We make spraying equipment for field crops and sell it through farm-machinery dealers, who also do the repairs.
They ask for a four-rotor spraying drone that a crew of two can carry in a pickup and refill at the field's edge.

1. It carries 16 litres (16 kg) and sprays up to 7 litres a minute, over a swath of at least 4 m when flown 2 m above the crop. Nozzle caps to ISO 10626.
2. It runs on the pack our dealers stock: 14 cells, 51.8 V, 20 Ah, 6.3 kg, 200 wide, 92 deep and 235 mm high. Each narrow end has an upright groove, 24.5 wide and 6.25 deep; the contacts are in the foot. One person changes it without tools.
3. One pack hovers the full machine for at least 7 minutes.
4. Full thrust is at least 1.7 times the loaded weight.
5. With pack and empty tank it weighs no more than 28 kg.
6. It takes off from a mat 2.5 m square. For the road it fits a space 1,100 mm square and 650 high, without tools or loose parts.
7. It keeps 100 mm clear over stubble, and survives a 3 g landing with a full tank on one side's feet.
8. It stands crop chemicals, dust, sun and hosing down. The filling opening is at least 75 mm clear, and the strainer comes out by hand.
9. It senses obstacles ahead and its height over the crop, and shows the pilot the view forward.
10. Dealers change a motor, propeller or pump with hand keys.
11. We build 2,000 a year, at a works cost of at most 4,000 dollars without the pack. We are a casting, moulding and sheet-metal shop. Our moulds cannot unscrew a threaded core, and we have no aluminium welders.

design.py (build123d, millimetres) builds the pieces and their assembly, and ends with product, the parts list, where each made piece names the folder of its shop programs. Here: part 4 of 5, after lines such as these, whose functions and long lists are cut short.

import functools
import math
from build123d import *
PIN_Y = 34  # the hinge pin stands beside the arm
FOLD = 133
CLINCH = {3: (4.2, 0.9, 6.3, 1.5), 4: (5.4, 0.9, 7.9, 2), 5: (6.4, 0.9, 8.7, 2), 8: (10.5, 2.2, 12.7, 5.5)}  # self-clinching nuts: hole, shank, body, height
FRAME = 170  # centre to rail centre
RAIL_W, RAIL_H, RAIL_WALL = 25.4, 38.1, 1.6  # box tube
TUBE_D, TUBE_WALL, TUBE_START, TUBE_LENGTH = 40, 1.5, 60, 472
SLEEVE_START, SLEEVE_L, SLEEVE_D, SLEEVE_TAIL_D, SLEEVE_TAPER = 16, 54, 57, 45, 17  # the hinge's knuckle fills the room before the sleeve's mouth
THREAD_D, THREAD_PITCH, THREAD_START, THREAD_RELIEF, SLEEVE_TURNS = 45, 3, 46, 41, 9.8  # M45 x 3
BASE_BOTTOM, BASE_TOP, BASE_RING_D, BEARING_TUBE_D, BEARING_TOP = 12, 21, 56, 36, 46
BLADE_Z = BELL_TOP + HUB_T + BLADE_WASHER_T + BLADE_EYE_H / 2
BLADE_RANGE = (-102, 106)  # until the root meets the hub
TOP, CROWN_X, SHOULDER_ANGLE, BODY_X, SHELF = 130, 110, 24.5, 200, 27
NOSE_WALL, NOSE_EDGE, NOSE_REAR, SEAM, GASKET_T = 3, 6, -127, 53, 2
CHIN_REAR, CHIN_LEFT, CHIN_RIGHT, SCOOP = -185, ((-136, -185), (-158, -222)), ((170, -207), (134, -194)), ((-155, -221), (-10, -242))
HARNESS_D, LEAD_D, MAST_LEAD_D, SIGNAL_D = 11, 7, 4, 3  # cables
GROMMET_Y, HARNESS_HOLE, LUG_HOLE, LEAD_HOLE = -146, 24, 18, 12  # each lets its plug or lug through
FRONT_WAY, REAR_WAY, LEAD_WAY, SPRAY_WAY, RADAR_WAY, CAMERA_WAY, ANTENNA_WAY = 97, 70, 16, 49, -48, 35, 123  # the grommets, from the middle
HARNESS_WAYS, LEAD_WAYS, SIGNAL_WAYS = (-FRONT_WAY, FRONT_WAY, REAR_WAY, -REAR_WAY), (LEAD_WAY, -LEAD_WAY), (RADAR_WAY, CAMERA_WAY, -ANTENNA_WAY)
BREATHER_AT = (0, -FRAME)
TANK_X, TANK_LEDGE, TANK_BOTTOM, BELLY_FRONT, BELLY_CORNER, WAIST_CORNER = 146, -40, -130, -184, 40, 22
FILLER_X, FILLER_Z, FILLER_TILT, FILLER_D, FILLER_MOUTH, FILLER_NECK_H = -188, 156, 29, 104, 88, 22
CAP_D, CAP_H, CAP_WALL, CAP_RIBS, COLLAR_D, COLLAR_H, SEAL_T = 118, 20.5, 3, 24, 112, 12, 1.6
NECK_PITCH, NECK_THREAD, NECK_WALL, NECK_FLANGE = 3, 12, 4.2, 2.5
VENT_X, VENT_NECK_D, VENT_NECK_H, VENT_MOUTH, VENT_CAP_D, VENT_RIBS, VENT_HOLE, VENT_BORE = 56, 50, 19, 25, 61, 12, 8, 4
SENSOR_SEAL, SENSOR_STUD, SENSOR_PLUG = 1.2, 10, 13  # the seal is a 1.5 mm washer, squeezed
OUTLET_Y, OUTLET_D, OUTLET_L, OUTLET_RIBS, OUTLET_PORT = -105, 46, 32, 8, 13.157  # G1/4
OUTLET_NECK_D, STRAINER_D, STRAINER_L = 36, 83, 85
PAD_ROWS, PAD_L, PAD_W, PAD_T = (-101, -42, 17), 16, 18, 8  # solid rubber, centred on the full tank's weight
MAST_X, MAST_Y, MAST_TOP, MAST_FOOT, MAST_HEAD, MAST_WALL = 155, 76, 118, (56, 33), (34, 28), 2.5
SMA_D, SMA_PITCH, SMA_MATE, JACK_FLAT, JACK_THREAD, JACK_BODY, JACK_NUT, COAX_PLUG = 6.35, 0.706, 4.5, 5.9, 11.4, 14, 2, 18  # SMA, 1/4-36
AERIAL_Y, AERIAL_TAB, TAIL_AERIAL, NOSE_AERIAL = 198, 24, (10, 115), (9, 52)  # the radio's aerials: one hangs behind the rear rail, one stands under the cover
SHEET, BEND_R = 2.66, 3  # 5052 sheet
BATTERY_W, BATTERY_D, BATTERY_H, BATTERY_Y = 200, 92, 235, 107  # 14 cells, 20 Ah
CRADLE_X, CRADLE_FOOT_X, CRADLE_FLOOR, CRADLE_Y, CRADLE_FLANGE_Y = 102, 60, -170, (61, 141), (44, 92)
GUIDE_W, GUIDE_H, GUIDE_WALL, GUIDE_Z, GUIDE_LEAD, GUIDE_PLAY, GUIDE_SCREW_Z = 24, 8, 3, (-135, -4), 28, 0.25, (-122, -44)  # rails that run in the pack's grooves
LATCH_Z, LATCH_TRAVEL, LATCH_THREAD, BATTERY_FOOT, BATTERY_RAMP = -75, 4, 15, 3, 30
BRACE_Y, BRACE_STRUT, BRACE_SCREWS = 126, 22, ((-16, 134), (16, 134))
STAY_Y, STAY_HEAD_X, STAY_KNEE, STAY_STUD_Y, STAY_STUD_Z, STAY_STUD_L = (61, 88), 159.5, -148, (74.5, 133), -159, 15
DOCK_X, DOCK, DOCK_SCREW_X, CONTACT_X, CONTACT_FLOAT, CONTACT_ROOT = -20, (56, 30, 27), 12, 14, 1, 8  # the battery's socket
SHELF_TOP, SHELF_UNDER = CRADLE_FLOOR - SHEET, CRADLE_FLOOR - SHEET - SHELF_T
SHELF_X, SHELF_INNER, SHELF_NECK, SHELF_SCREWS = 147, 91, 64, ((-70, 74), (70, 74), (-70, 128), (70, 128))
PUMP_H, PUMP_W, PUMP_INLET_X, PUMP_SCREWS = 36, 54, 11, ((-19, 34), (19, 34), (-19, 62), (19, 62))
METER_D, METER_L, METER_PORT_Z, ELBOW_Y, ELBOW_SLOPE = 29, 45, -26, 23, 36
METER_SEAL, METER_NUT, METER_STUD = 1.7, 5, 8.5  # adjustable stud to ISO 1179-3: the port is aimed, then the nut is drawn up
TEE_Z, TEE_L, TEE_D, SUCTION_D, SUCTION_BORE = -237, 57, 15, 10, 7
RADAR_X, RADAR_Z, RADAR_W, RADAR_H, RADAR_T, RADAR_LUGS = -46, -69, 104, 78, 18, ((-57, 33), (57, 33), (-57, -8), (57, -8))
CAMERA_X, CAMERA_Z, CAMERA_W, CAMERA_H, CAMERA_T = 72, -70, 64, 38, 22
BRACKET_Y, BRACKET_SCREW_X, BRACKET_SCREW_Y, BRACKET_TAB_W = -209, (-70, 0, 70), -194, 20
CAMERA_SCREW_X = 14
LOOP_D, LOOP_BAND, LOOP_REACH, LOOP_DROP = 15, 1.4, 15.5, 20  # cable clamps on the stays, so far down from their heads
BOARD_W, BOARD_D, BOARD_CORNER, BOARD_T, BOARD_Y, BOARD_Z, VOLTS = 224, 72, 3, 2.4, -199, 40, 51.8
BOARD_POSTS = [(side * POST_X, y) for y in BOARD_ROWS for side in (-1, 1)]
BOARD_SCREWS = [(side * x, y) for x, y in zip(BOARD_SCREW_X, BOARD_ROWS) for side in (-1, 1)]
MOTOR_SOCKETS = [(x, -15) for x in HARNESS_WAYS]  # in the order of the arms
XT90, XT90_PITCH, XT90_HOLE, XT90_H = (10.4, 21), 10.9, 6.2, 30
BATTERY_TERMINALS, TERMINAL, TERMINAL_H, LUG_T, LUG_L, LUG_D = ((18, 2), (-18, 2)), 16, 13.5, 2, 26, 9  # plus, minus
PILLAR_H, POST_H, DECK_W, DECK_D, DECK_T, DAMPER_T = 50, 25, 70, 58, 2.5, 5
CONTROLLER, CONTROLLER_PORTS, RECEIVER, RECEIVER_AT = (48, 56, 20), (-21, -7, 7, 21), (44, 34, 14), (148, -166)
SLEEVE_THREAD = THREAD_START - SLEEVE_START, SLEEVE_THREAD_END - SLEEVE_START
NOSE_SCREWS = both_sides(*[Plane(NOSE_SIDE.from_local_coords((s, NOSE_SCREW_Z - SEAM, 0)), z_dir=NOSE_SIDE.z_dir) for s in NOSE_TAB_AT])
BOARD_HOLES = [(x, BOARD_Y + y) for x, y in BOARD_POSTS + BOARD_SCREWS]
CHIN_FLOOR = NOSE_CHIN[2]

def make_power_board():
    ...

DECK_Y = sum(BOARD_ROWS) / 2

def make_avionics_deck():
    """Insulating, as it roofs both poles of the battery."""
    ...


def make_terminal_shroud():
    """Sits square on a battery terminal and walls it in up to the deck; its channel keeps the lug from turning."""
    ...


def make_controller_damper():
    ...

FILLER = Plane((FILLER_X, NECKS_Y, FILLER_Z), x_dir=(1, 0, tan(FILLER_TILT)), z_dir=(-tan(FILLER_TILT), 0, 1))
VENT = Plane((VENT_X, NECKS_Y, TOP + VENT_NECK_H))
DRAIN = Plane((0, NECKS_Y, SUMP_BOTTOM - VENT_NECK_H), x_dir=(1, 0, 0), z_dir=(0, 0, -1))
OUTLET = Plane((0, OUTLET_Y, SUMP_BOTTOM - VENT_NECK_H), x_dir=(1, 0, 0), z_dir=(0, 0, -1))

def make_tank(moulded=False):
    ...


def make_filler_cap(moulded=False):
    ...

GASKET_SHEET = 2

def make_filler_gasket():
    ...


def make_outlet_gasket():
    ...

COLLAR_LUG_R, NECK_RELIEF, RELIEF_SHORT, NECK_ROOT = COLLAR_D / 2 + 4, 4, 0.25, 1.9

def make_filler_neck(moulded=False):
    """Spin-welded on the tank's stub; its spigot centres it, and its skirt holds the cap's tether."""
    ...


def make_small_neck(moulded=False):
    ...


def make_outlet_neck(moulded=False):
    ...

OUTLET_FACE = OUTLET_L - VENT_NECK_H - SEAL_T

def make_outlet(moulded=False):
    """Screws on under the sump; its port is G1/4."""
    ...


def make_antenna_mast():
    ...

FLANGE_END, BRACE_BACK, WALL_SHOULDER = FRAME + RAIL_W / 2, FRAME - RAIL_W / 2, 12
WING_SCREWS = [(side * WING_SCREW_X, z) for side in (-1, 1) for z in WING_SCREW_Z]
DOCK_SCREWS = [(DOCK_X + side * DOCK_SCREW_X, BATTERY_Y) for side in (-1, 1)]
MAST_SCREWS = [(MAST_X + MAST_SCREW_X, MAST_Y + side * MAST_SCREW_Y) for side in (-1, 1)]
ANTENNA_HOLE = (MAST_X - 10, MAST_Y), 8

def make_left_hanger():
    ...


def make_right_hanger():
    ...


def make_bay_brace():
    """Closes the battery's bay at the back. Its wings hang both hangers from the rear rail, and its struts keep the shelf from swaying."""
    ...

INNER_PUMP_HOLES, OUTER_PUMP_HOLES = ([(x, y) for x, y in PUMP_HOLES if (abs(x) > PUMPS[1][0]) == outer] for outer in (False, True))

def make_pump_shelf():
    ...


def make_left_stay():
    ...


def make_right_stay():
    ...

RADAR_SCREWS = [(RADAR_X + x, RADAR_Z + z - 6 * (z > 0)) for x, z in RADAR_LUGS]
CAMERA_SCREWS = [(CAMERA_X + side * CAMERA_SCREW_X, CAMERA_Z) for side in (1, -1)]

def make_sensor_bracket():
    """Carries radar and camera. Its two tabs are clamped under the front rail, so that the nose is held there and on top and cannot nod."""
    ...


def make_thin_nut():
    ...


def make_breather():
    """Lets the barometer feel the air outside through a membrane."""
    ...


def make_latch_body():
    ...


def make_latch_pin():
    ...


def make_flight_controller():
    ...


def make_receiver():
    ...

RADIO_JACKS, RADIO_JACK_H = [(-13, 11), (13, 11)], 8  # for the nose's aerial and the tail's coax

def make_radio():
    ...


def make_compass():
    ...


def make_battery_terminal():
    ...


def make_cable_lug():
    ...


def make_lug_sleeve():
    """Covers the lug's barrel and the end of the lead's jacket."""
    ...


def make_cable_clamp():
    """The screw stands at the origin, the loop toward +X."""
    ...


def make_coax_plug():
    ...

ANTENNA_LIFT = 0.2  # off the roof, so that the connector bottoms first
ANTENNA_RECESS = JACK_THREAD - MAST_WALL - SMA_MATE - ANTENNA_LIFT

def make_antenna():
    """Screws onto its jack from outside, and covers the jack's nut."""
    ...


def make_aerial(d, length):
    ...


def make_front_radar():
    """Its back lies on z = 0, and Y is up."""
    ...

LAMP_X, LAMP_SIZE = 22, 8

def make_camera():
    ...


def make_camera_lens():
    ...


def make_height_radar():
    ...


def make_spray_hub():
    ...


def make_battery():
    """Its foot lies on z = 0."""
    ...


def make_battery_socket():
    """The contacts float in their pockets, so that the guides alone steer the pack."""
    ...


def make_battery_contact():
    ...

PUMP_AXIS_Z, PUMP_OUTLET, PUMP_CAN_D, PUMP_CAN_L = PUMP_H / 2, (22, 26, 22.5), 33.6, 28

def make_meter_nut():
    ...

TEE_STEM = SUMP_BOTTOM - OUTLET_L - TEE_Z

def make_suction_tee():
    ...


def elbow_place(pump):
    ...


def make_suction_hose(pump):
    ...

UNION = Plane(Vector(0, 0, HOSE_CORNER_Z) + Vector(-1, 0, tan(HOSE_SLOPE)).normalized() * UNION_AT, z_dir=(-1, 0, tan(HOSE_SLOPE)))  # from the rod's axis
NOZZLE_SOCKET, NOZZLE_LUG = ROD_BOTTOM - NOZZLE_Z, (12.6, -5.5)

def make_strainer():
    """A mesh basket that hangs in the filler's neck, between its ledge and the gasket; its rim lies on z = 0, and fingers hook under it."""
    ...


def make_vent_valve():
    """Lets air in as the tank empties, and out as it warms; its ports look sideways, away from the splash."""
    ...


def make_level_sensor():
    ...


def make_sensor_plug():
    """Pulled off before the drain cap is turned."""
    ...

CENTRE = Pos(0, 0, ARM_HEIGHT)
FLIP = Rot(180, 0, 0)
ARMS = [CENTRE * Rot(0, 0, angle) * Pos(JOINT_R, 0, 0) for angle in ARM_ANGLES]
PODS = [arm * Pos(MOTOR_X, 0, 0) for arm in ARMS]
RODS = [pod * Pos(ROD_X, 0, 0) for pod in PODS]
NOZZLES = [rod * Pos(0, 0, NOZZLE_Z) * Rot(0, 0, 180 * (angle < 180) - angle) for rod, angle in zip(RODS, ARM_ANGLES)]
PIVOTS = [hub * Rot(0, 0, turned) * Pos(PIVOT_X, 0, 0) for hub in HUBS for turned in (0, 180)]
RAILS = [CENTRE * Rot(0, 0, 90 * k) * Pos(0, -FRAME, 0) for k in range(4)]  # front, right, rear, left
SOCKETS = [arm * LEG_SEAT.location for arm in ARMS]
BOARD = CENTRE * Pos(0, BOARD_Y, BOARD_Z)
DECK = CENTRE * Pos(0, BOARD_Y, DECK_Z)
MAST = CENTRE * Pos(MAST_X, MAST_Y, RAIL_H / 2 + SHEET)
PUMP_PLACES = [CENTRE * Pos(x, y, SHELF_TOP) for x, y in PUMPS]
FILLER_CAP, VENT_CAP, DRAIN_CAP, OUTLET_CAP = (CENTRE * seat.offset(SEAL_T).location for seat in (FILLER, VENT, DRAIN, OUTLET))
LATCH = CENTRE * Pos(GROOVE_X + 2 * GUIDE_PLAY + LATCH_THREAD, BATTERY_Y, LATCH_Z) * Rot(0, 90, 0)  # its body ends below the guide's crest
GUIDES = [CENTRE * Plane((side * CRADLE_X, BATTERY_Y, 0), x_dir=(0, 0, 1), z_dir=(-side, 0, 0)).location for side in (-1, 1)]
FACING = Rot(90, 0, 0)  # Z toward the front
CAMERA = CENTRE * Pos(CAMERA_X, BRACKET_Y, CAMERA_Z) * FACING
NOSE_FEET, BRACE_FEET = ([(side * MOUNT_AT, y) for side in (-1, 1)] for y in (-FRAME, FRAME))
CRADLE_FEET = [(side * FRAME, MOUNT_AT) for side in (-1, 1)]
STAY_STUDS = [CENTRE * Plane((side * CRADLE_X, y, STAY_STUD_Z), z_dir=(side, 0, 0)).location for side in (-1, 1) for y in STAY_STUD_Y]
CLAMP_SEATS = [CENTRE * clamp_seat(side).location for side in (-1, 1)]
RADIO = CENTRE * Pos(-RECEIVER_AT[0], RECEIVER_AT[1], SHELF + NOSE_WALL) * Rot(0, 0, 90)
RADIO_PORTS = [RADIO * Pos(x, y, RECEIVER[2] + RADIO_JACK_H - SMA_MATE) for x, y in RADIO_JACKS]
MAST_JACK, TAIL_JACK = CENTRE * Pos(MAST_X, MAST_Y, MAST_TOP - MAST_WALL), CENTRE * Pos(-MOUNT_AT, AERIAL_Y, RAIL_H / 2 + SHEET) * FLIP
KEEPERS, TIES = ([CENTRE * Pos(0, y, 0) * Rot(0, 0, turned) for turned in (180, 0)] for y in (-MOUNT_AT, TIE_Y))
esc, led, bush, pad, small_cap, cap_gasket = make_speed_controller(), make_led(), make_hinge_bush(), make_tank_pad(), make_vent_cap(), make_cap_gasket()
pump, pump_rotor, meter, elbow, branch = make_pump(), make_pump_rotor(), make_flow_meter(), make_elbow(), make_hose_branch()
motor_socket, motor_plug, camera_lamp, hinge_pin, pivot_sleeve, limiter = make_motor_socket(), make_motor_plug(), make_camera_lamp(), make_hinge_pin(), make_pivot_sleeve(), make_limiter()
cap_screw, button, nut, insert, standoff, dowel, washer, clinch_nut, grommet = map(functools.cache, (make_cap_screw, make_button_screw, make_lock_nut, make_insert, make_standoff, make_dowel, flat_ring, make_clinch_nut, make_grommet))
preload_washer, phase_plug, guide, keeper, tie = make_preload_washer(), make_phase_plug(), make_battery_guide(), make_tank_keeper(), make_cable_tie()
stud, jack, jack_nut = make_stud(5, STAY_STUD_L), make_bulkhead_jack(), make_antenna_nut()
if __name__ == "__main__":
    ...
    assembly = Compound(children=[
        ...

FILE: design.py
        *[CENTRE * Pos(x, GROMMET_Y, SHELF) * grommet(HARNESS_HOLE, HARNESS_D) for x in HARNESS_WAYS],  # Harness grommet
        *[CENTRE * Pos(x, GROMMET_Y, SHELF) * grommet(LUG_HOLE, LEAD_D) for x in LEAD_WAYS],  # Battery grommet
        CENTRE * Pos(SPRAY_WAY, GROMMET_Y, SHELF) * grommet(LEAD_HOLE, LEAD_D),  # Lead grommet-1
        *[CENTRE * Pos(x, GROMMET_Y, SHELF) * grommet(LEAD_HOLE, SIGNAL_D) for x in SIGNAL_WAYS],  # Signal grommet
        CENTRE * Pos(ANTENNA_WAY, GROMMET_Y, SHELF) * grommet(LEAD_HOLE, MAST_LEAD_D),  # Mast grommet-1
        CENTRE * Pos(*BREATHER_AT, SHELF) * make_breather(),  # Breather-1
        *[CENTRE * Pos(x, y, BOARD_Z - PILLAR_H * (y < CHIN_REAR)) * insert(3, 5) for x, y in BOARD_HOLES],  # Board insert
        *[BOARD * Pos(x, y, -PILLAR_H) * standoff(PILLAR_H) for x, y in BOARD_POSTS[:2] + BOARD_SCREWS[:2]],  # Board pillar
        BOARD * make_power_board(),  # Power board-1
        *[BOARD * Pos(x, y, BOARD_T) * button(3, 8) for x, y in BOARD_SCREWS],  # Board screw
        *[BOARD * Pos(x, y, BOARD_T) * motor_socket for x, y in MOTOR_SOCKETS],  # Motor socket
        *[BOARD * Pos(x, y, BOARD_T + XT90_H / 3) * motor_plug for x, y in MOTOR_SOCKETS],  # Motor plug
        *[BOARD * Pos(x, y, BOARD_T) * make_battery_terminal() for x, y in BATTERY_TERMINALS],  # Battery terminal
        *[BOARD * Pos(x, y, BOARD_T) * make_terminal_shroud() for x, y in BATTERY_TERMINALS],  # Terminal shroud
        *[BOARD * Pos(x, y, BOARD_T + TERMINAL_H) * make_cable_lug() for x, y in BATTERY_TERMINALS],  # Cable lug
        *[BOARD * Pos(x, y, BOARD_T + TERMINAL_H) * make_lug_sleeve() for x, y in BATTERY_TERMINALS],  # Lug sleeve
        *[BOARD * Pos(x, y, BOARD_T + TERMINAL_H + LUG_T) * button(8, 12) for x, y in BATTERY_TERMINALS],  # Terminal screw
        *[BOARD * Pos(x, y, BOARD_T) * standoff(POST_H) for x, y in BOARD_POSTS],  # Deck post
        DECK * make_avionics_deck(),  # Avionics deck-1
        *[DECK * Pos(x, y, DECK_T) * button(3, 8) for x, y in BOARD_POSTS],  # Deck screw
        DECK * Pos(0, DECK_Y, DECK_T) * make_controller_damper(),  # Controller damper-1
        DECK * Pos(0, DECK_Y, DECK_T + DAMPER_T) * make_flight_controller(),  # Flight controller-1
        RADIO * make_radio(),  # Radio-1
        RADIO_PORTS[0] * make_aerial(*NOSE_AERIAL),  # Nose aerial-1
        RADIO_PORTS[1] * make_coax_plug(),  # Coax plug-1
        CENTRE * Pos(*RECEIVER_AT, SHELF + NOSE_WALL) * Rot(0, 0, 90) * make_receiver(),  # Satellite receiver-1
        CENTRE * make_sensor_bracket(),  # Sensor bracket-1
        *[CENTRE * Pos(x, BRACKET_SCREW_Y, CHIN_FLOOR) * FLIP * insert(4, 8) for x in BRACKET_SCREW_X],  # Bracket insert
        *[CENTRE * Pos(x, BRACKET_SCREW_Y, CHIN_FLOOR - SHEET) * FLIP * button(4, 10) for x in BRACKET_SCREW_X],  # Bracket screw
        CENTRE * Pos(RADAR_X, BRACKET_Y, RADAR_Z) * FACING * make_front_radar(),  # Front radar-1
        *[CENTRE * Pos(x, BRACKET_Y - 5, z) * FACING * button(3, 10) for x, z in RADAR_SCREWS],  # Radar screw
        *[CENTRE * Pos(x, BRACKET_Y + SHEET, z) * Rot(-90, 0, 0) * clinch_nut(3) for x, z in RADAR_SCREWS],  # Radar nut
        CAMERA * make_camera(),  # Camera-1
        CAMERA * Pos(0, 0, CAMERA_T - 2) * make_camera_lens(),  # Camera lens-1
        *[CAMERA * Pos(side * LAMP_X, 0, CAMERA_T - 2) * camera_lamp for side in (-1, 1)],  # Camera lamp
        *[CENTRE * Pos(x, BRACKET_Y + SHEET, z) * Rot(-90, 0, 0) * button(3, 8) for x, z in CAMERA_SCREWS],  # Camera screw
        CENTRE * make_tank(),  # Tank-1
        *[CENTRE * Pos(side * FRAME, y, RAIL_H / 2) * pad for side in (-1, 1) for y in PAD_ROWS],  # Tank pad
        *[place * keeper for place in KEEPERS],  # Tank keeper
        *[place * Pos(FRAME, 0, RAIL_H / 2 + SHEET) * clinch_nut(5) for place in KEEPERS],  # Keeper nut
        *[place * Pos(FRAME, 0, -RAIL_H / 2) * FLIP * washer(10, 5.3, 1) for place in KEEPERS],  # Keeper washer
        *[place * Pos(FRAME, 0, -RAIL_H / 2 - 1) * FLIP * button(5, 45) for place in KEEPERS],  # Keeper bolt
        *[place * Pos(FRAME, 0, 0) * tie for place in TIES],  # Cable tie
        FILLER_CAP * make_filler_cap(),  # Filler cap-1
        FILLER_CAP * Pos(0, 0, -GASKET_SHEET) * make_filler_gasket(),  # Filler gasket-1
        CENTRE * FILLER.location * make_filler_neck(),  # Filler neck-1
        *[CENTRE * seat.location * make_small_neck() for seat in (VENT, DRAIN)],  # Small neck
        VENT_CAP * small_cap,  # Vent cap-1
        VENT_CAP * make_vent_valve(),  # Vent valve-1
        DRAIN_CAP * small_cap,  # Drain cap-1
        DRAIN_CAP * Pos(0, 0, -SENSOR_SEAL) * make_level_sensor(),  # Level sensor-1
        DRAIN_CAP * Pos(0, 0, -1.5) * washer(14, VENT_HOLE, 1.5),  # Sensor seal-1
        DRAIN_CAP * Pos(0, 0, CAP_WALL) * make_thin_nut(),  # Sensor nut-1
        DRAIN_CAP * Pos(0, 0, SENSOR_STUD - SENSOR_SEAL) * make_sensor_plug(),  # Sensor plug-1
        *[place * Pos(0, 0, -GASKET_SHEET) * cap_gasket for place in (VENT_CAP, DRAIN_CAP)],  # Cap gasket
        CENTRE * OUTLET.location * make_outlet_neck(),  # Outlet neck-1
        OUTLET_CAP * make_outlet(),  # Outlet-1
        OUTLET_CAP * Pos(0, 0, -GASKET_SHEET) * make_outlet_gasket(),  # Outlet gasket-1
        CENTRE * FILLER.location * make_strainer(),  # Strainer-1
        CENTRE * Pos(0, OUTLET_Y, TEE_Z) * make_suction_tee(),  # Suction tee-1
        CENTRE * make_suction_hose(0),  # Left suction hose-1
        CENTRE * make_suction_hose(1),  # Right suction hose-1
        CENTRE * make_left_hanger(),  # Left hanger-1
        CENTRE * make_right_hanger(),  # Right hanger-1
        CENTRE * make_left_stay(),  # Left stay-1
        CENTRE * make_right_stay(),  # Right stay-1
        *[place * stud for place in STAY_STUDS],  # Stay stud
        *[place * Pos(0, 0, 2 * SHEET) * nut(5) for place in STAY_STUDS],  # Stay nut
        *[CENTRE * Pos(x, y, RAIL_H / 2 + SHEET) * button(5, 55) for x, y in CRADLE_FEET],  # Cradle bolt
        *[CENTRE * Pos(x, y, -RAIL_H / 2 - SHEET) * FLIP * washer(15, 5.3, 1) for x, y in CRADLE_FEET],  # Cradle washer
        *[CENTRE * Pos(x, y, -RAIL_H / 2 - SHEET - 1) * FLIP * nut(5) for x, y in CRADLE_FEET],  # Cradle nut
        *[place * Pos(0, 0, -SHEET) * stud for place in CLAMP_SEATS],  # Clamp stud
        *[place * make_cable_clamp() for place in CLAMP_SEATS],  # Cable clamp
        *[place * Pos(0, 0, LOOP_BAND) * nut(5) for place in CLAMP_SEATS],  # Clamp nut
        *[place * guide for place in GUIDES],  # Battery guide
        *[place * Pos(z, 0, GUIDE_H - GUIDE_WALL) * button(4, 10) for place in GUIDES for z in GUIDE_SCREW_Z],  # Guide screw
        *[place * Pos(z, 0, -SHEET) * FLIP * clinch_nut(4) for place in GUIDES for z in GUIDE_SCREW_Z],  # Guide nut
        CENTRE * make_bay_brace(),  # Bay brace-1
        *[CENTRE * Pos(x, y, RAIL_H / 2 + SHEET) * button(5, 50) for x, y in BRACE_FEET],  # Brace bolt
        *[CENTRE * Pos(x, y, -RAIL_H / 2) * FLIP * nut(5) for x, y in BRACE_FEET],  # Brace nut
        *[CENTRE * Pos(x, BRACE_BACK, z) * Rot(-90, 0, 0) * button(4, 10) for x, z in WING_SCREWS],  # Wing screw
        *[CENTRE * Pos(x, BRACE_BACK - 2 * SHEET, z) * FACING * clinch_nut(4) for x, z in WING_SCREWS],  # Hanger nut
        *[CENTRE * Pos(x, y, CRADLE_FLOOR) * button(4, 12) for x, y in BRACE_SCREWS],  # Strut screw
        *[CENTRE * Pos(x, y, SHELF_UNDER) * FLIP * nut(4) for x, y in BRACE_SCREWS],  # Strut nut
        CENTRE * Pos(0, 0, SHELF_UNDER) * make_pump_shelf(),  # Pump shelf-1
        *[CENTRE * Pos(x, y, CRADLE_FLOOR) * button(4, 16) for x, y in SHELF_SCREWS],  # Shelf screw
        *[CENTRE * Pos(x, y, SHELF_UNDER - 3) * FLIP * nut(4) for x, y in SHELF_SCREWS],  # Shelf nut
        CENTRE * Pos(SHELF_SCREWS[1][0], sum(CRADLE_Y) / 2, SHELF_UNDER) * FLIP * make_spray_hub(),  # Spray hub-1
        CENTRE * Pos(SHELF_SCREWS[0][0], sum(CRADLE_Y) / 2, SHELF_UNDER) * FLIP * make_height_radar(),  # Height radar-1
        *[place * pump for place in PUMP_PLACES],  # Pump
        *[place * Pos(0, 73.6, PUMP_AXIS_Z) * Rot(-90, 0, 0) * pump_rotor for place in PUMP_PLACES],  # Pump rotor
        *[CENTRE * Pos(x, y, SHELF_UNDER) * FLIP * button(4, 10) for x, y in INNER_PUMP_HOLES],  # Pump screw
        *[CENTRE * Pos(x, y, SHELF_UNDER - SHEET) * FLIP * button(4, 12) for x, y in OUTER_PUMP_HOLES],  # Keel screw

        *[place * Pos(PUMP_INLET_X, 0, 0) * meter for place in PUMP_PLACES],  # Flow meter
        *[place * Pos(PUMP_INLET_X, 0, -METER_SEAL) * washer(16.4, 11.4, 2) for place in PUMP_PLACES],  # Meter seal
        *[place * Pos(PUMP_INLET_X, 0, -METER_SEAL) * FLIP * make_meter_nut() for place in PUMP_PLACES],  # Meter nut
        *[CENTRE * elbow_place(k).location * elbow for k in (0, 1)],  # Elbow
        *[place * Pos(PUMP_OUTLET) * branch for place in PUMP_PLACES],  # Hose branch
        CENTRE * Pos(DOCK_X, BATTERY_Y, SHELF_TOP) * make_battery_socket(),  # Battery socket-1
        *[CENTRE * Pos(DOCK_X + side * CONTACT_X, BATTERY_Y, SHELF_TOP + DOCK[2]) * make_battery_contact() for side in (1, -1)],  # Battery contact
        *[CENTRE * Pos(x, y, SHELF_UNDER) * FLIP * button(4, 10) for x, y in DOCK_SCREWS],  # Socket screw
        CENTRE * Pos(0, BATTERY_Y, CRADLE_FLOOR) * make_battery(),  # Battery-1
        LATCH * make_latch_body(),  # Latch body-1
        LATCH * make_latch_pin(),  # Latch pin-1
        GUIDES[1] * Pos(LATCH_Z, 0, 0) * clinch_nut(8),  # Latch boss-1
        GUIDES[1] * Pos(LATCH_Z, 0, -SHEET) * FLIP * make_thin_nut(),  # Latch nut-1
        CENTRE * Pos(*ANTENNA_HOLE[0], RAIL_H / 2) * grommet(ANTENNA_HOLE[1], MAST_LEAD_D + 2, SHEET),  # Antenna grommet-1
        MAST * make_antenna_mast(),  # Antenna mast-1
        *[CENTRE * Pos(x, y, RAIL_H / 2 + SHEET + 3) * button(4, 8) for x, y in MAST_SCREWS],  # Mast screw
        *[CENTRE * Pos(x, y, RAIL_H / 2) * FLIP * clinch_nut(4) for x, y in MAST_SCREWS],  # Mast nut
        MAST_JACK * Pos(0, 0, MAST_WALL + ANTENNA_LIFT) * make_antenna(),  # Antenna-1
        MAST_JACK * FLIP * make_compass(),  # Compass-1
        *[place * jack for place in (MAST_JACK, TAIL_JACK)],  # Bulkhead jack
        *[place * Pos(0, 0, panel) * jack_nut for place, panel in ((MAST_JACK, MAST_WALL), (TAIL_JACK, SHEET))],  # Antenna nut
        TAIL_JACK * Pos(0, 0, JACK_THREAD - SMA_MATE) * make_aerial(*TAIL_AERIAL),  # Tail aerial-1
    ])

    # ------------------------------------------------------------ The product
    ALL = (1, 2, 3, 4)
    BLADES = [f"Blade {hand}-{k}" for hand, k in (("CCW", 1), ("CCW", 2), ("CW", 1), ("CW", 2), ("CCW", 3), ("CCW", 4), ("CW", 3), ("CW", 4))]
    SIDES = ("front left", "front right", "rear right", "rear left")
    X, Y, Z = (1, 0, 0), (0, 1, 0), (0, 0, 1)

    def at(place, *point):
        return [round(v, 3) for v in (place * Pos(*point or (0, 0, 0))).position]

    def way(place, *direction):
        return [round(b - a, 5) for a, b in zip(place.position, (place * Pos(*direction)).position)]

    def some(name, count=1, group=1):
        """The copies of a piece that belong to one arm, or its first ones."""
        return [f"{name}-{count * (group - 1) + k + 1}" for k in range(count)]

    def put(copies, direction=Z, travel=40, place=CENTRE):
        return {"put": [copies] if isinstance(copies, str) else copies, "from": way(place, *direction), "travel": travel}

    def group(name, steps, *move):
        return [{"group": name, "steps": steps}, put("@" + name, *move)]

    def thread(d, pitch, start, end, male=False):
        return {"male": male, "d": d, "pitch": pitch, "from": list(start), "to": list(end)}

    def made(folder, material, finish, **more):
        return {"folder": folder, "material": material, "finish": finish, **more}

    def unit(name, material, finish, grams, **more):
        return {"bought": name, "material": material, "finish": finish, "grams": grams, **more}

    def standard(name, finish="blackened stainless steel"):
        return {"bought": name, "material": "stainless steel 304", "finish": finish}

    BLACK, ANODISED, GREY, BLUE = "black paint", "#1e1f22 anodised aluminium", "#b9babc plastic", "#1f52c8 paint"
    MOTOR = "frameless outrunner motor 80 x 21, 100 rpm/V, 52 V, 3 kW peak"
    PUMP = "brushless pump motor with diaphragm head and driver, 52 V 60 W, 4 l/min, 5 bar"
    NOZZLE = "twin nozzle with a spring diaphragm against dripping, ISO 10626 caps and 110 deg fan tips"
    UNION_NAME, CAMERA_NAME = "push-in union for 8 mm hose, 10 bar", "FPV camera with two LED lamps, 12 V 10 W, IP67"
    LATCH_NAME, DOCK_NAME = "index plunger M8x1, pin 4, travel 4, no rest position", "anti-spark blind-mate battery socket with floating contacts and CAN pins, 60 V 300 A"
    LUG = "insulated crimp lug M8 for 16 mm2 cable"
    METER = "turbine flow meter G1/4 with adjustable stud, lock nut and FKM O-ring, 0.3 to 6 l/min, 5 V 0.1 W"
    neck_thread = lambda d: [thread(d, NECK_PITCH, (0, 0, -1), (0, 0, -NECK_THREAD), True)]
    cap_thread = lambda d: [thread(d, NECK_PITCH, (0, 0, -NECK_RELIEF), (0, 0, CAP_WALL - CAP_H))]
    port = lambda start, end, male=False: thread(OUTLET_PORT, 1.337, start, end, male)  # G1/4
    sma = lambda start, end, male=False, at=(0, 0): thread(SMA_D, SMA_PITCH, (*at, start), (*at, end), male)
    elbow_stem = ELBOW_Y - METER_D / 2 - 0.5

    pieces = {
        "Corner": made("corner", "aluminium A380", BLACK),
        "Rail": made("rail", "aluminium 6061-T6", ANODISED),
        "Arm clip": made("arm_clip", "TPU", "black plastic"),
        "Leg": made("leg", "aluminium 6061-T6", ANODISED),
        "Leg socket": made("leg_socket", "aluminium A380", BLACK),
        "Hinge": made("hinge", "aluminium A380", BLUE, threads=[thread(THREAD_D, THREAD_PITCH, (THREAD_START, 0, 0), (TUBE_START, 0, 0), True)]),
        "Lock sleeve": made("lock_sleeve", "aluminium 6063-T6", "#1f52c8 anodised aluminium", threads=[thread(THREAD_D, THREAD_PITCH, (0, 0, SLEEVE_THREAD[0]), (0, 0, SLEEVE_THREAD[1]))]),
        "Arm tube": made("arm_tube", "aluminium 6061-T6", ANODISED),
        "Pod": made("pod", "aluminium A380", BLACK),
        "Pod cap": made("pod_cap", "aluminium A380", BLACK),
        "Lamp lens": made("lamp_lens", "PC", "clear"),
        "Motor base": made("motor_base", "aluminium A380", BLACK),
        "Bell": made("bell", "aluminium A380", BLACK),
        "Motor shaft": made("motor_shaft", "stainless steel 303", "stainless steel"),
        "Bearing spacer": made("bearing_spacer", "aluminium 6061-T6", "aluminium"),
        "Hub": made("hub", "aluminium 7075-T6", ANODISED),
        "Hub plate": made("hub_plate", "aluminium 7075-T6", ANODISED),
        "Pivot sleeve": made("pivot_sleeve", "stainless steel 303", "stainless steel"),
        "Blade CCW": made("blade_ccw", "PA6-GF30", "#303134 plastic"),
        "Blade CW": made("blade_cw", "PA6-GF30", "#303134 plastic"),
        "Rod mount": made("rod_mount", "PA6-GF30", "black plastic"),
        "Drop rod": made("drop_rod", "aluminium 6061-T6", ANODISED),
        "Nose housing": made("nose_housing", "ASA", GREY),
        "Nose cover": made("nose_cover", "ASA", GREY),
        "Nose gasket": made("nose_gasket", "foam", "grey foam"),
        "Power board": made("power_board", "FR4", "black"),
        "Avionics deck": made("avionics_deck", "PA6-GF30 V0", "black plastic"),
        "Terminal shroud": made("terminal_shroud", "PA6-GF30 V0", "black plastic"),
        "Controller damper": made("controller_damper", "foam", "black foam"),
        "Sensor bracket": made("sensor_bracket", "aluminium 5052-H32", ANODISED),
        "Tank": made("tank", "HDPE", GREY),
        "Tank pad": made("tank_pad", "rubber EPDM", "black rubber"),
        "Tank keeper": made("tank_keeper", "aluminium 5052-H32", ANODISED),
        "Filler cap": made("filler_cap", "PP", "black plastic", threads=cap_thread(FILLER_D)),
        "Filler gasket": made("filler_gasket", "rubber FKM", "black rubber"),
        "Filler neck": made("filler_neck", "HDPE", "black plastic", threads=neck_thread(FILLER_D)),
        "Small neck": made("small_neck", "HDPE", GREY, threads=neck_thread(VENT_NECK_D)),
        "Vent cap": made("vent_cap", "PP", "white plastic", threads=cap_thread(VENT_NECK_D)),
        "Drain cap": made("vent_cap", "PP", "black plastic", threads=cap_thread(VENT_NECK_D)),
        "Cap gasket": made("cap_gasket", "rubber FKM", "black rubber"),
        "Outlet neck": made("outlet_neck", "HDPE", GREY, threads=neck_thread(OUTLET_NECK_D)),
        "Outlet": made("outlet", "PP", GREY, threads=[*cap_thread(OUTLET_NECK_D), port((0, 0, OUTLET_FACE), (0, 0, 0))]),
        "Outlet gasket": made("outlet_gasket", "rubber FKM", "black rubber"),
        "Left hanger": made("left_hanger", "aluminium 5052-H32", ANODISED),
        "Right hanger": made("right_hanger", "aluminium 5052-H32", ANODISED),
        "Left stay": made("left_stay", "aluminium 5052-H32", ANODISED),
        "Right stay": made("right_stay", "aluminium 5052-H32", ANODISED),
        "Battery guide": made("battery_guide", "PA6-GF30", "black plastic"),
        "Bay brace": made("bay_brace", "aluminium 5052-H32", ANODISED),
        "Pump shelf": made("pump_shelf", "aluminium 5052-H32", ANODISED),
        "Antenna mast": made("antenna_mast", "ASA", GREY),
        "Stator": unit(MOTOR, "electrical steel and copper", "copper", 430),
        "Magnet ring": unit(MOTOR, "steel and NdFeB", "black paint", 145),
        "Bearing outer ring": {"bought": "BEARING 6001"},  # with lip seals on both sides
        "Bearing inner ring": {"bought": "BEARING 6001"},
        "Speed controller": unit("field-oriented speed controller, 14 cells, 80 A, PWM in and speed out, potted, with floating 4 mm phase sockets", "aluminium and resin", "black plastic", 95),
        "Phase plug": unit("three-pole panel plug with snap-in 4 mm crimp bullets, 80 A", "PA6", "black plastic", 7),
        "Position lamp": {"bought": "LED 5", "finish": "white plastic"},
        "Hinge bush": unit("flanged plain bush 8 x 10 x 9.5, flange 15, PTFE-lined, ISO 3547, 250 MPa", "tinned steel", "tin", 2.6),
        "Hinge pin": unit("shoulder screw 8 x 55, M6, ISO 7379, stainless", "stainless steel 304", "stainless steel", 29, threads=[thread(6, 1, (0, 0, -2.5), (0, 0, -11), True)]),
        "Hinge washer": standard("ISO7089 M6", "stainless steel"),
        "Blade washer": unit("ptfe washer M10, 10.5 x 20 x 2", "PTFE", "white plastic", 1),
        "Wave washer": unit("bowed spring washer 10.5 x 18 x 0.4, free height 1.6, 70 N/mm", "stainless spring steel 301", "stainless steel", 0.5, flexible=True),
        "Preload washer": unit("wave spring washer for bearing 6001, 27.6 x 23 x 0.3, 40 N", "spring steel", "blackened steel", 0.43, flexible=True),
        **{name: unit("flanged compression limiter M5, 8 x 3, flange 12", "stainless steel 303", "stainless steel", 1.4) for name in ("Clip limiter", "Nose limiter")},
        **{name: unit("large washer ISO7093 M5, 15 x 1, stainless", "stainless steel 304", "stainless steel", 1.2) for name in ("Shaft washer", "Pivot washer", "Cradle washer")},
        "Nose spacer": unit("aluminium spacer M5, 5.3 x 12 x 8", "aluminium 6061-T6", "aluminium", 2),
        "Keeper washer": standard("ISO7089 M5"),
        "Tube pin": standard("ISO2338 4x5", "stainless steel"),
        "Rod pin": standard("ISO2338 3x20", "stainless steel"),
        "Hose grommet": unit("rubber grommet for a 14 mm hole, 1.5 mm wall", "rubber", "black rubber", 0.9),
        "Harness grommet": unit("split cable grommet, hole 24, cable 11, wall 3", "rubber EPDM", "black rubber", 3.2),
        "Battery grommet": unit("split cable grommet, hole 18, cable 7, wall 3", "rubber EPDM", "black rubber", 2),
        "Lead grommet": unit("split cable grommet, hole 12, cable 7, wall 3", "rubber EPDM", "black rubber", 0.7),
        "Signal grommet": unit("split cable grommet, hole 12, cable 3, wall 3", "rubber EPDM", "black rubber", 1),
        "Mast grommet": unit("split cable grommet, hole 12, cable 4, wall 3", "rubber EPDM", "black rubber", 0.9),
        "Phase grommet": unit("narrow-lipped grommet, hole 6, bore 4.5, wall 3", "silicone", "black rubber", 0.1),
        "Antenna grommet": unit("narrow-lipped grommet, hole 8, bore 6, wall 2.7", "rubber EPDM", "black rubber", 0.3),
        "Breather": unit("snap-in membrane vent for a 12 mm hole, IP67", "PA6", "black plastic", 0.7),
        "Sensor seal": unit("sealing washer 8 x 14 x 1.5", "rubber FKM", "black rubber", 0.3),
        "Rod hose": unit("polyurethane hose 8 x 5", "TPU", "#e4e4e6 plastic", 4, flexible=True),
        "Left suction hose": unit("polyurethane hose 10 x 7", "TPU", "#d8d8da plastic", 5, flexible=True),
        "Right suction hose": unit("polyurethane hose 10 x 7", "TPU", "#d8d8da plastic", 6, flexible=True),
        "Hose union": unit(UNION_NAME, "acetal (POM)", "black plastic", 7),
        "Union collar": unit(UNION_NAME, "acetal (POM)", "#1c35d0 plastic", 0.5),
        "Hose branch": unit("plug-in Y branch for 8 mm hose, 10 bar", "acetal (POM)", "black plastic", 9),
        "Suction tee": unit("push-in swivel tee G1/4 with FKM O-ring, for 10 mm hose", "acetal (POM)", "black plastic", 26, threads=[port((0, 0, TEE_STEM), (0, 0, TEE_STEM + 8), True)]),
        "Elbow": unit("push-in swivel elbow G1/4 with FKM O-ring, for 10 mm hose", "acetal (POM)", "black plastic", 18, threads=[port((0, 0, elbow_stem), (0, 0, elbow_stem + 8), True)]),
        "Nozzle body": unit(NOZZLE, "acetal (POM)", "black plastic", 60, threads=[thread(3, 0.5, (-0.75, *NOZZLE_LUG), (-6, *NOZZLE_LUG))]),
        "Nozzle cap": unit(NOZZLE, "acetal (POM)", "#00997a plastic", 8),
        "Nozzle tip": unit(NOZZLE, "acetal (POM)", "#00997a plastic", 2),
        "Strainer": unit("basket strainer 83 x 85 with a 95 mm rim, 80 mm clear, 50 mesh", "PP", "white plastic", 30),
        "Vent valve": unit("two-way pressure and vacuum vent for an 8 mm hole, opens at 5 mbar each way, 10 l/min", "rubber FKM", "white rubber", 3),
        "Level sensor": unit("optical level switch M8x1, 5 V 0.1 W", "PPSU", "black plastic", 12, threads=[thread(8, 1, (0, 0, 0), (0, 0, SENSOR_STUD), True)]),
        "Sensor plug": unit("keyed push-on sensor plug, three poles, IP67", "TPU", "black plastic", 2),
        "Pump": unit(PUMP, "PA6-GF30", "black plastic", 340, threads=[port((PUMP_INLET_X, 0, 0), (PUMP_INLET_X, 0, 10)), *[thread(4, 0.7, (x, y, 0), (x, y, 9)) for x, y in PUMP_SCREWS]]),
        "Pump rotor": unit(PUMP, "steel", "black paint", 48),
        "Flow meter": unit(METER, "acetal (POM)", "black plastic", 42, threads=[port((0, 0, 1.5), (0, 0, 8), True), port((0, 0, -METER_SEAL), (0, 0, -METER_STUD), True),
                                                                                 port((0, -METER_D / 2 - 0.5, METER_PORT_Z), (0, 8.5 - METER_D / 2, METER_PORT_Z))]),
        "Meter seal": unit(METER, "rubber FKM", "black rubber", 0.4),
        "Meter nut": unit(METER, "acetal (POM)", "black plastic", 1.3, threads=[port((0, 0, 0), (0, 0, METER_NUT))]),
        "Spray hub": unit("CAN and power hub for pumps and sensors, 52 V 5 A, IP67", "PA6-GF30", "black plastic", 70),
        "Height radar": unit("24 GHz height radar, 12 V 2 W, IP67", "PC", "black plastic", 85),
        "Front radar": unit("77 GHz obstacle radar, 12 V 2 W, IP67", "PC", "#2b2c2f plastic", 160),
        "Camera": unit(CAMERA_NAME, "aluminium", "#232427 plastic", 60, threads=[thread(3, 0.5, (side * CAMERA_SCREW_X, 0, 0), (side * CAMERA_SCREW_X, 0, 8)) for side in (1, -1)]),
        "Camera lens": unit(CAMERA_NAME, "glass", "#57534a plastic", 4),
        "Camera lamp": unit(CAMERA_NAME, "silicone", "#f2e35a plastic", 0.5),
        "Flight controller": unit("flight controller with two inertial units, barometer and two supply inputs, 12 V 5 W", "aluminium", "dark grey paint", 95),
        "Radio": unit("2.4 GHz control and video radio with two SMA aerial jacks, diversity, 12 V 5 W", "aluminium", "black plastic", 45, threads=[sma(RECEIVER[2], RECEIVER[2] + RADIO_JACK_H, True, place) for place in RADIO_JACKS]),
        "Nose aerial": unit("2.4 GHz stub aerial, SMA plug", "TPU", "black plastic", 5, threads=[sma(0, SMA_MATE)]),
        "Coax plug": unit("SMA crimp plug for 3 mm coax", "brass", "gold", 3, threads=[sma(0, SMA_MATE)]),
        "Tail aerial": unit("2.4 GHz half-wave dipole aerial, SMA plug, IP67", "TPU", "black plastic", 10, threads=[sma(0, SMA_MATE)]),
        "Satellite receiver": unit("RTK satellite receiver, 5 V 1.5 W", "aluminium", "dark grey paint", 40),
        "Compass": unit("potted three-axis compass, 5 V 0.05 W", "PA6", "black plastic", 4),
        "Antenna": unit("helical satellite antenna, SMA plug, IP67", "PC", "black plastic", 22, threads=[sma(ANTENNA_RECESS, ANTENNA_RECESS + SMA_MATE)]),
        "Bulkhead jack": unit("SMA bulkhead crimp jack, 11.4 of thread, with flat, IP67", "brass", "gold", 4, threads=[sma(0, JACK_THREAD, True)]),
        "Antenna nut": unit("SMA bulkhead nut 1/4-36", "brass", "brass", 0.4, threads=[sma(0, JACK_NUT)]),
        "Status lamp": unit("panel LED 4 mm, 5 V 0.05 W", "PC", "dark grey plastic", 0.5),
        "Motor socket": unit("XT90 board socket, 45 A, 90 A peak", "PA6", "yellow plastic", 7),
        "Motor plug": unit("XT90 cable plug, 45 A, 90 A peak", "PA6", "yellow plastic", 7),
        "Battery terminal": unit("press-fit power terminal M8, 36 pins, 350 A", "brass", "tin", 24, threads=[thread(8, 1.25, (0, 0, TERMINAL_H), (0, 0, 2.5))]),
        "Cable lug": unit(LUG, "copper", "tin", 8),
        "Lug sleeve": unit(LUG, "PA6", "blue plastic", 0.4),
        "Cable clamp": unit("rubber-lined loop clamp 15 mm, M5", "stainless steel 304", "black rubber", 7),
        "Cable tie": unit("cable tie 4.8 x 200, nylon, 220 N", "PA6", "black plastic", 1.3, flexible=True),
        "Battery": unit("lithium pack, 14 cells, 51.8 V 20 Ah, 25 C, with protection, thermistor, CAN and switch", "PC", "#26272a plastic", 6300),
        "Battery contact": unit(DOCK_NAME, "brass", "gold", 6),
        "Battery socket": unit(DOCK_NAME, "PA6-GF30", "black plastic", 90, threads=[thread(4, 0.7, (side * DOCK_SCREW_X, 0, 0), (side * DOCK_SCREW_X, 0, 10)) for side in (1, -1)]),
        "Latch body": unit(LATCH_NAME, "stainless steel 303", "stainless steel", 6, threads=[thread(8, 1, (0, 0, -0.5), (0, 0, -LATCH_THREAD), True)]),
        "Latch boss": unit("self-clinching nut M8x1, hole 10.5", "stainless steel 303", "stainless steel", 4, threads=[thread(8, 1, (0, 0, CLINCH[8][3]), (0, 0, -CLINCH[8][1]))]),
        "Latch pin": unit(LATCH_NAME, "steel pin with a pa6 knob", "black plastic", 6),
        **{name: unit(f"brass pillar M3 x {length}, male and female", "brass", "brass", length / 5, threads=[thread(3, 0.5, (0, 0, 0), (0, 0, -6), True), thread(3, 0.5, (0, 0, length), (0, 0, length - 8))])
           for name, length in (("Board pillar", PILLAR_H), ("Deck post", POST_H))},
        **{name: {"bought": size} for name, size in (("Cover insert", "INSERT M3x3"), ("Board insert", "INSERT M3x5"), ("Bracket insert", "INSERT M4x8"), ("Radar nut", "CLINCH M3"), ("Mast nut", "CLINCH M4"),
                                                      ("Guide nut", "CLINCH M4"), ("Hanger nut", "CLINCH M4"), ("Keeper nut", "CLINCH M5"), ("Stay stud", f"STUD M5x{STAY_STUD_L}"), ("Clamp stud", f"STUD M5x{STAY_STUD_L}"))},
        **{name: standard(size + " with locking patch") for size, names in {  # screws that shake and have no lock nut
            "ISO7380 M5x10": ["Shaft screw"], "ISO7380 M4x40": ["Motor screw"], "ISO7380 M4x16": ["Hub screw"], "ISO7380 M4x10": ["Bracket screw", "Pump screw", "Socket screw", "Guide screw", "Wing screw"], "ISO7380 M4x12": ["Keel screw"], "ISO7380 M4x8": ["Mast screw"],
            "ISO7380 M3x10": ["Radar screw"], "ISO7380 M3x8": ["Board screw", "Deck screw", "Camera screw", "Plug screw"], "ISO7380 M3x6": ["Cover screw"], "ISO7380 M8x12": ["Terminal screw"], "ISO7380 M5x12": ["Pivot screw"],
            "ISO7380 M5x45": ["Keeper bolt"], "ISO4762 M5x16": ["Leg screw"], "ISO4762 M4x16": ["Pod screw"], "ISO4762 M3x12": ["Nozzle screw"], "ISO4762 M3x10": ["Rod screw"]}.items() for name in names},
        **{name: standard(size) for size, names in {
            "ISO7380 M5x45": ["Rail bolt"], "ISO7380 M5x50": ["Brace bolt"], "ISO7380 M5x55": ["Clip bolt", "Cradle bolt"], "ISO7380 M5x60": ["Nose bolt"], "ISO7380 M4x16": ["Shelf screw"], "ISO7380 M4x12": ["Strut screw"], "ISO4762 M4x16": ["Leg clamp screw"],
            "ISO7040 M6": ["Hinge nut"], "ISO7040 M5": ["Rail nut", "Clip nut", "Nose nut", "Cradle nut", "Brace nut", "Stay nut", "Clamp nut"], "ISO10511 M4": ["Leg clamp nut", "Shelf nut", "Strut nut"], "ISO4035 M8x1": ["Sensor nut", "Latch nut"]}.items() for name in names},  # the fine-pitch thin nuts are sold as ISO 8675
    }

    ON_ARM = {"Hinge": 1, "Hinge bush": 2, "Arm tube": 1, "Tube pin": 2, "Hose grommet": 1, "Pod": 1, "Pod cap": 1, "Pod screw": 4, "Speed controller": 1, "Position lamp": 1, "Lamp lens": 1, "Motor base": 1, "Phase grommet": 3, "Phase plug": 1, "Plug screw": 2,
              "Motor screw": 4, "Stator": 1, "Preload washer": 1, "Bearing outer ring": 2, "Rod mount": 1, "Rod screw": 3, "Drop rod": 1, "Rod pin": 1, "Rod hose": 1, "Hose union": 1, "Union collar": 2, "Nozzle body": 1, "Nozzle screw": 1, "Nozzle cap": 2, "Nozzle tip": 2}
    ON_ROTOR = {"Bearing inner ring": 2, "Bearing spacer": 1, "Motor shaft": 1, "Shaft washer": 1, "Shaft screw": 1, "Bell": 1, "Magnet ring": 1, "Hub": 1, "Hub plate": 1, "Hub screw": 4, "Pivot sleeve": 2, "Pivot washer": 2, "Pivot screw": 2, "Blade washer": 2, "Wave washer": 2}
    bodies = {"frame": ["Corner-1"], "filler cap": ["Filler cap-1", "Filler gasket-1"], "battery": ["Battery-1"], "latch": ["Latch pin-1"], "left pump": ["Pump rotor-1"], "right pump": ["Pump rotor-2"]}
    # Vent cap, drain cap and outlet unscrew like the filler cap, but have no joint of their own
    joints = [
        {"name": "filler cap", "type": "screw", "on": "frame", "moves": "filler cap", "at": at(FILLER_CAP), "axis": way(FILLER_CAP, *Z), "pitch": NECK_PITCH, "range": [0, 360 * 6], "comes_out": True},
        {"name": "latch", "type": "slide", "on": "frame", "moves": "latch", "at": at(LATCH), "axis": list(X), "range": [0, LATCH_TRAVEL]},
        {"name": "battery", "type": "slide", "on": "frame", "moves": "battery", "at": at(CENTRE, 0, BATTERY_Y, 0), "axis": list(Z), "range": [0, BATTERY_H], "comes_out": True, "holds_by": ["Latch pin-1", "Battery-1"], "after": {"latch": LATCH_TRAVEL}},
        *[{"name": name, "type": "hinge", "on": "frame", "moves": name, "at": at(place, 0, 80, PUMP_AXIS_Z), "axis": list(Y)} for name, place in zip(("left pump", "right pump"), PUMP_PLACES)],
    ]
    drives = [{"joint": name, "by": [f"Pump-{k}", f"Pump rotor-{k}"], "rated": 0.15, "peak": 0.3, "speed": 3500 * 6} for k, name in ((1, "left pump"), (2, "right pump"))]
    NOSE_PLUGS = [*some("Harness grommet", 4), "Lead grommet-1", *some("Signal grommet", 3), "Mast grommet-1", "Breather-1"]
    joins = [
        ["Status lamp-1", "Nose cover-1", "glue"], *[[copy, "Tank-1", "weld"] for copy in ("Outlet neck-1", "Filler neck-1", *some("Small neck", 2))],
        ["Antenna grommet-1", "Right hanger-1", "snap"], ["Vent valve-1", "Vent cap-1", "snap"], *[[copy, "Nose housing-1", "snap"] for copy in NOSE_PLUGS + some("Battery grommet", 2)],
        *[[copy, "Power board-1", "solder"] for copy in some("Motor socket", 4)], *[[copy, "Power board-1", "press"] for copy in some("Battery terminal", 2)],
        ["Cable tie-1", "Rail-4", "tie"], ["Cable tie-2", "Rail-2", "tie"],
        # Double-sided tape, which peels off for service
        ["Nose gasket-1", "Nose housing-1", "glue"], ["Radio-1", "Nose housing-1", "glue"], ["Satellite receiver-1", "Nose housing-1", "glue"], ["Compass-1", "Antenna mast-1", "glue"],
        ["Controller damper-1", "Avionics deck-1", "glue"], ["Flight controller-1", "Controller damper-1", "glue"], *[[copy, rail_copy, "glue"] for k, rail_copy in ((1, "Rail-4"), (2, "Rail-2")) for copy in some("Tank pad", 3, k)],
        # Knurled inserts are melted in, and self-clinching nuts and studs lock in the sheet as they are pressed
        *[[copy, "Nose housing-1", "press"] for copy in some("Cover insert", 4) + some("Board insert", 8) + some("Bracket insert", 3)],
        *[[copy, "Sensor bracket-1", "press"] for copy in some("Radar nut", 4)], *[[copy, "Right hanger-1", "press"] for copy in (*some("Mast nut", 2), "Latch boss-1")],
        *[[copy, f"{side} hanger-1", "press"] for k, side in ((1, "Left"), (2, "Right")) for name in ("Guide nut", "Hanger nut", "Stay stud") for copy in some(name, 2, k)],
        ["Clamp stud-1", "Left stay-1", "press"], ["Clamp stud-2", "Right stay-1", "press"], *[[f"Keeper nut-{k}", f"Tank keeper-{k}", "press"] for k in (1, 2)],
        # Push-in fittings grip with a collet and plugs with their contacts; both come apart by hand
        *[[f"{side} suction hose-1", fitting, "press"] for k, side in ((1, "Left"), (2, "Right")) for fitting in ("Suction tee-1", f"Elbow-{k}")], *[[f"Hose branch-{k}", f"Pump-{k}", "press"] for k in (1, 2)],
        *[[f"{piece}-{k}", f"{fitting}-{k}", "press"] for k in ALL for piece, fitting in (("Rod hose", "Nozzle body"), ("Rod hose", "Hose union"), ("Motor plug", "Motor socket"), ("Phase plug", "Speed controller"))],
        ["Sensor plug-1", "Level sensor-1", "press"],
    ]
    stops, arm_steps, propeller_steps = [], [], []
    UNLOCKED, HALF_FOLD = round(360 * SLEEVE_TURNS), 100
    for k, side, arm, pod_place, rod_place in zip(ALL, SIDES, ARMS, PODS, RODS):
        one = lambda name: f"{name}-{k}"
        following = SIDES[k % 4]
        bodies[f"{side} arm"] = [copy for name, count in ON_ARM.items() for copy in some(name, count, k)]
        bodies[f"{side} sleeve"] = [one("Lock sleeve")]
        bodies[f"{side} rotor"] = [copy for name, count in ON_ROTOR.items() for copy in some(name, count, k)]
        joints += [
            # The sleeve holds the arm open, and the clip holds it folded
            {"name": f"{side} fold", "type": "hinge", "on": "frame", "moves": f"{side} arm", "at": at(arm, 0, PIN_Y, 0), "axis": list(Z), "range": [0, FOLD], "holds_by": [one("Lock sleeve"), one("Corner")],
             "after": {f"{side} sleeve": UNLOCKED, f"{following} sleeve": UNLOCKED, f"{following} fold": HALF_FOLD}},
            # The sleeve leaves its thread after five turns and is pushed the rest of the way
            {"name": f"{side} sleeve", "type": "screw", "on": f"{side} arm", "moves": f"{side} sleeve", "at": at(arm, SLEEVE_START, 0, 0), "axis": way(arm, *X), "pitch": THREAD_PITCH, "range": [0, UNLOCKED], "comes_out": True},
            {"name": f"{side} rotor", "type": "hinge", "on": f"{side} arm", "moves": f"{side} rotor", "at": at(pod_place, 0, 0, BEARING_TOP), "axis": list(Z)},
        ]
        stops += [{"joint": f"{side} fold", "at": FOLD, "between": [one("Arm tube"), one("Arm clip")]}, {"joint": f"{side} fold", "at": 0, "between": [one("Hinge"), one("Corner")]}]
        drives += [{"joint": f"{side} rotor", "by": [one("Stator"), one("Magnet ring")], "rated": 3.6, "peak": 7, "speed": 4000 * 6}]
        for letter, n in (("a", 2 * k - 1), ("b", 2 * k)):
            bodies[f"{side} blade {letter}"] = [BLADES[n - 1]]
            joints += [{"name": f"{side} blade {letter}", "type": "hinge", "on": f"{side} rotor", "moves": f"{side} blade {letter}", "at": at(PIVOTS[n - 1], 0, 0, BLADE_Z), "axis": list(Z),
                        "range": list(BLADE_RANGE) if k % 2 else [-BLADE_RANGE[1], -BLADE_RANGE[0]], "holds_by": [f"Wave washer-{n}", BLADES[n - 1]]}]
        lower, upper = (["Bearing outer ring-%d" % n, "Bearing inner ring-%d" % n] for n in (2 * k - 1, 2 * k))
        joins += [
            [one("Arm tube"), one("Hinge"), "glue"], [one("Hose grommet"), one("Arm tube"), "snap"], [one("Pod cap"), one("Arm tube"), "clamp"], [one("Speed controller"), one("Pod"), "glue"],
            [one("Position lamp"), one("Pod"), "glue"], [one("Lamp lens"), one("Pod"), "glue"], [one("Stator"), one("Motor base"), "glue"], [one("Magnet ring"), one("Bell"), "glue"],
            [one("Motor shaft"), one("Bell"), "press"], [one("Rod pin"), one("Drop rod"), "press"], [one("Drop rod"), one("Rod mount"), "glue"], [one("Nozzle body"), one("Drop rod"), "clamp"],
            [one("Leg socket"), f"Leg-{1 + (k in (1, 4))}", "clamp"], *[[copy, one("Motor base"), "snap"] for copy in some("Phase grommet", 3, k)],
            *[[copy, one("Hinge"), "press"] for copy in some("Hinge bush", 2, k) + some("Tube pin", 2, k)],
            [lower[0], one("Motor base"), "press"], *[[copy, one("Hub"), "press"] for copy in some("Pivot sleeve", 2, k)],
        ]
        union_place = rod_place * UNION.location
        arm_steps += group(f"{side} arm", [
            {"put": [one("Hinge")]}, put(some("Hinge bush", 2, k)[0], Z, 12), put(some("Hinge bush", 2, k)[1], (0, 0, -1), 12), put(one("Arm tube"), X, 65, arm),
            put(some("Tube pin", 2, k)[0], Z, 8), put(some("Tube pin", 2, k)[1], (0, 0, -1), 8), put(one("Lock sleeve"), X, TUBE_LENGTH + SLEEVE_L, arm), put(one("Hose grommet"), (0, 0, -1), 10),
            *group(f"{side} pod", [
                {"put": [one("Pod")]}, put(one("Position lamp"), (-1, 0, 0), 8, arm), put(one("Lamp lens"), X, 10, arm), put(one("Speed controller"), Z, 40),
                *group(f"{side} motor", [
                    {"put": [one("Motor base")]}, put(some("Phase grommet", 3, k), Z, 35), put(lower, (0, 0, -1), 12), put(one("Bearing spacer"), Z, 30), put(one("Preload washer"), Z, 12), put(upper, Z, 12), put(one("Stator"), Z, 30),
                    put(one("Phase plug"), (0, 0, -1), 10), put(some("Plug screw", 2, k), (0, 0, -1), 20),
                    *group(f"{side} bell", [{"put": [one("Bell")]}, put(one("Motor shaft"), Z, 50), put(one("Magnet ring"), (0, 0, -1), 40)], Z, 40),
                    put(one("Shaft washer"), (0, 0, -1), 10), put(one("Shaft screw"), (0, 0, -1), 12)], Z, 30),  # its plug mates as the spigot goes home
                put(some("Motor screw", 4, k), (0, 0, -1), 42)], (0, 0, -1), 85),
            put(one("Pod cap"), Z, 35), put(some("Pod screw", 4, k), Z, 20),
            put(one("Rod mount"), (0, 0, -1), 10), put(some("Rod screw", 3, k), (0, 0, -1), 10), put(one("Drop rod"), (0, 0, -1), 55), put(one("Rod pin"), Y, 22, arm),
            put([one("Nozzle body"), *some("Nozzle cap", 2, k), *some("Nozzle tip", 2, k)], (0, 0, -1), 20), put(one("Nozzle screw"), X, 15, NOZZLES[k - 1]),
            {"put": [one("Rod hose")], "in_place": "threaded"},  # through the slot and down the rod
            put([one("Hose union"), *some("Union collar", 2, k)], Z, 15, union_place)], X, 40, arm)
        arm_steps += [put(one("Hinge pin"), Z, 70), put(one("Hinge washer"), (0, 0, -1), 14), put(one("Hinge nut"), (0, 0, -1), 12)]
        propeller_steps += [*group(f"{side} hub", [{"put": [one("Hub")]}, put(some("Pivot sleeve", 2, k), (0, 0, -1), 25)], Z, 10), put(some("Hub screw", 4, k), Z, 18),
                            put(some("Blade washer", 2, k), Z, 20), put(BLADES[2 * k - 2:2 * k], Z, 35), put(some("Wave washer", 2, k), Z, 10),
                            put(one("Hub plate"), Z, 10), put(some("Pivot washer", 2, k), Z, 5), put(some("Pivot screw", 2, k), Z, 15)]

    BELOW, BACK, FRONT = (0, 0, -1), Y, (0, -1, 0)
    leg_steps = []
    for n, ends in ((1, (2, 3)), (2, (1, 4))):
        leg_steps += group(f"leg {n}", [{"put": [f"Leg-{n}"]}, *[step for k in ends for step in (
            put(f"Leg socket-{k}", Z, 45, SOCKETS[k - 1]), put(f"Leg clamp screw-{k}", Y, 22, SOCKETS[k - 1]), put(f"Leg clamp nut-{k}", FRONT, 10, SOCKETS[k - 1]))]], BELOW, 30)
        leg_steps += [put(some("Leg screw", 2, k), BELOW, 18, SOCKETS[k - 1]) for k in ends]
    order = [
        {"put": ["Corner-1"]}, put("Rail-1", X, 75), put("Corner-2", X, 75), put(["Rail-2", "Rail-4"], BACK, 75),
        *group("rear of the frame", [{"put": ["Corner-3"]}, put("Rail-3", (-1, 0, 0), 75), put("Corner-4", (-1, 0, 0), 75)], BACK, 75),
        *[put(f"Arm clip-{k}", FRONT, 30, place) for k, place in zip(ALL, RAILS)],
        put(some("Clip limiter", 8)[::2], Z, 10), put(some("Clip limiter", 8)[1::2], BELOW, 10),
        put(some("Rail bolt", 4), Z, 48), put(some("Clip bolt", 4), Z, 58), put(some("Rail nut", 4), BELOW, 10), put(some("Clip nut", 4), BELOW, 12),
        *leg_steps, put(some("Tank pad", 6), Z, 10), *arm_steps,
        *group("nose housing", [
            {"put": ["Nose housing-1"]}, put(some("Board insert", 8), Z, 10), put(some("Nose limiter", 2), Z, 15), put(some("Bracket insert", 3), BELOW, 10),
            *[put(f"Cover insert-{k}", Z, 8, seat.location) for k, seat in zip(ALL, NOSE_SCREWS)], put(NOSE_PLUGS, BELOW, 10), put("Nose gasket-1", Z, 20)], Z, 160),
        put(some("Nose bolt", 2), Z, 65), put(some("Nose spacer", 2), BELOW, 20),
        *group("sensors", [{"put": ["Sensor bracket-1"]}, put(some("Radar nut", 4), BACK, 5), put(["Camera-1", "Camera lens-1", *some("Camera lamp", 2)], FRONT, 10), put(some("Camera screw", 2), BACK, 10),
                           put("Front radar-1", FRONT, 10), put(some("Radar screw", 4), FRONT, 10)], BELOW, 15),
        put(some("Bracket screw", 3), BELOW, 12), put(some("Nose nut", 2), BELOW, 10), put(some("Board pillar", 4), Z, 60), put(["Radio-1", "Satellite receiver-1"], Z, 40), put(["Nose aerial-1", "Coax plug-1"], Z, 10),
        *group("power board", [{"put": ["Power board-1"]}, put(some("Motor socket", 4) + some("Battery terminal", 2), Z, 10)], Z, 40),
        put(some("Board screw", 4), Z, 12), put(some("Deck post", 4), Z, 12), put(some("Motor plug", 4), Z, 12), put(some("Terminal shroud", 2), Z, 20),
        {"group": "tank", "steps": [
            {"put": ["Tank-1"]}, put("Filler neck-1", Z, 20, FILLER_CAP), put("Small neck-1", Z, 10), put(["Small neck-2", "Outlet neck-1"], BELOW, 10),
            *group("outlet", [{"put": ["Outlet-1"]}, put("Outlet gasket-1", Z, 25), put("Suction tee-1", BELOW, 12)], BELOW, 25),
            *group("vent", [{"put": ["Vent cap-1"]}, put("Vent valve-1", BELOW, 25), put("Cap gasket-1", BELOW, 25)], Z, 25),
            *group("drain", [{"put": ["Drain cap-1"]}, put("Sensor seal-1", Z, 30), put("Level sensor-1", Z, 30), put("Sensor nut-1", BELOW, 10), put("Cap gasket-2", Z, 40)], BELOW, 40), put("Sensor plug-1", BELOW, 10)]},
        {"put": ["@tank"], "path": [[0, NOSE_REAR - BELLY_FRONT + 5, 0], [0, 0, 290]]},

        *[step for k, place in zip((1, 2), KEEPERS) for step in group(f"keeper {k}", [{"put": [f"Tank keeper-{k}"]}, put(f"Keeper nut-{k}", Z, 5)], X, 90, place)],
        put(some("Keeper washer", 2), BELOW, 5), put(some("Keeper bolt", 2), BELOW, 48), {"put": some("Cable tie", 2), "in_place": "tied"},
        *[{"group": f"{side} hanger", "steps": [{"put": [f"{side.title()} hanger-1"]}, *nuts, put(some("Guide nut", 2, k), BELOW, 5, place), put(some("Hanger nut", 2, k), FRONT, 5), put(some("Stay stud", 2, k), Z, STAY_STUD_L + 3, place),
                                                put(f"Battery guide-{k}", Z, 10, place), put(some("Guide screw", 2, k), Z, 14, place)]}
          for k, side, place, nuts in zip((1, 2), ("left", "right"), GUIDES, ([], [put("Latch boss-1", (-1, 0, 0), 5), put(some("Mast nut", 2), BELOW, 5)]))],
        *[{"put": [f"@{side} hanger"], "path": [[0, 13, 0], [inward * 28, 0, 0], [0, 0, -180]]} for side, inward in (("left", 1), ("right", -1))],
        *group("brace", [{"put": ["Bay brace-1"]}, put("Bulkhead jack-2", Z, 15), put("Antenna nut-2", BELOW, 12)], Z, 200),
        put(some("Brace bolt", 2), Z, 55), put(some("Brace nut", 2), BELOW, 12), put(some("Wing screw", 4), BACK, 14),
        *group("pumps", [{"put": ["Pump shelf-1"]}, *[put([f"Pump-{k}", f"Pump rotor-{k}"], Z, 25) for k in (1, 2)], put(some("Pump screw", 4), BELOW, 12),
                         *[put([f"Flow meter-{k}", f"Meter seal-{k}", f"Meter nut-{k}"], BELOW, 12) for k in (1, 2)], put(some("Elbow", 2), FRONT, 12), {"put": some("Hose branch", 2), "path": [[0, 13, 0], [0, 0, 40]]}], BELOW, 60),
        put(some("Shelf screw", 4), Z, 18), put(["Spray hub-1", "Height radar-1"], BELOW, 15), put(some("Shelf nut", 4), BELOW, 10), put(some("Strut screw", 2), Z, 14), put(some("Strut nut", 2), BELOW, 10),
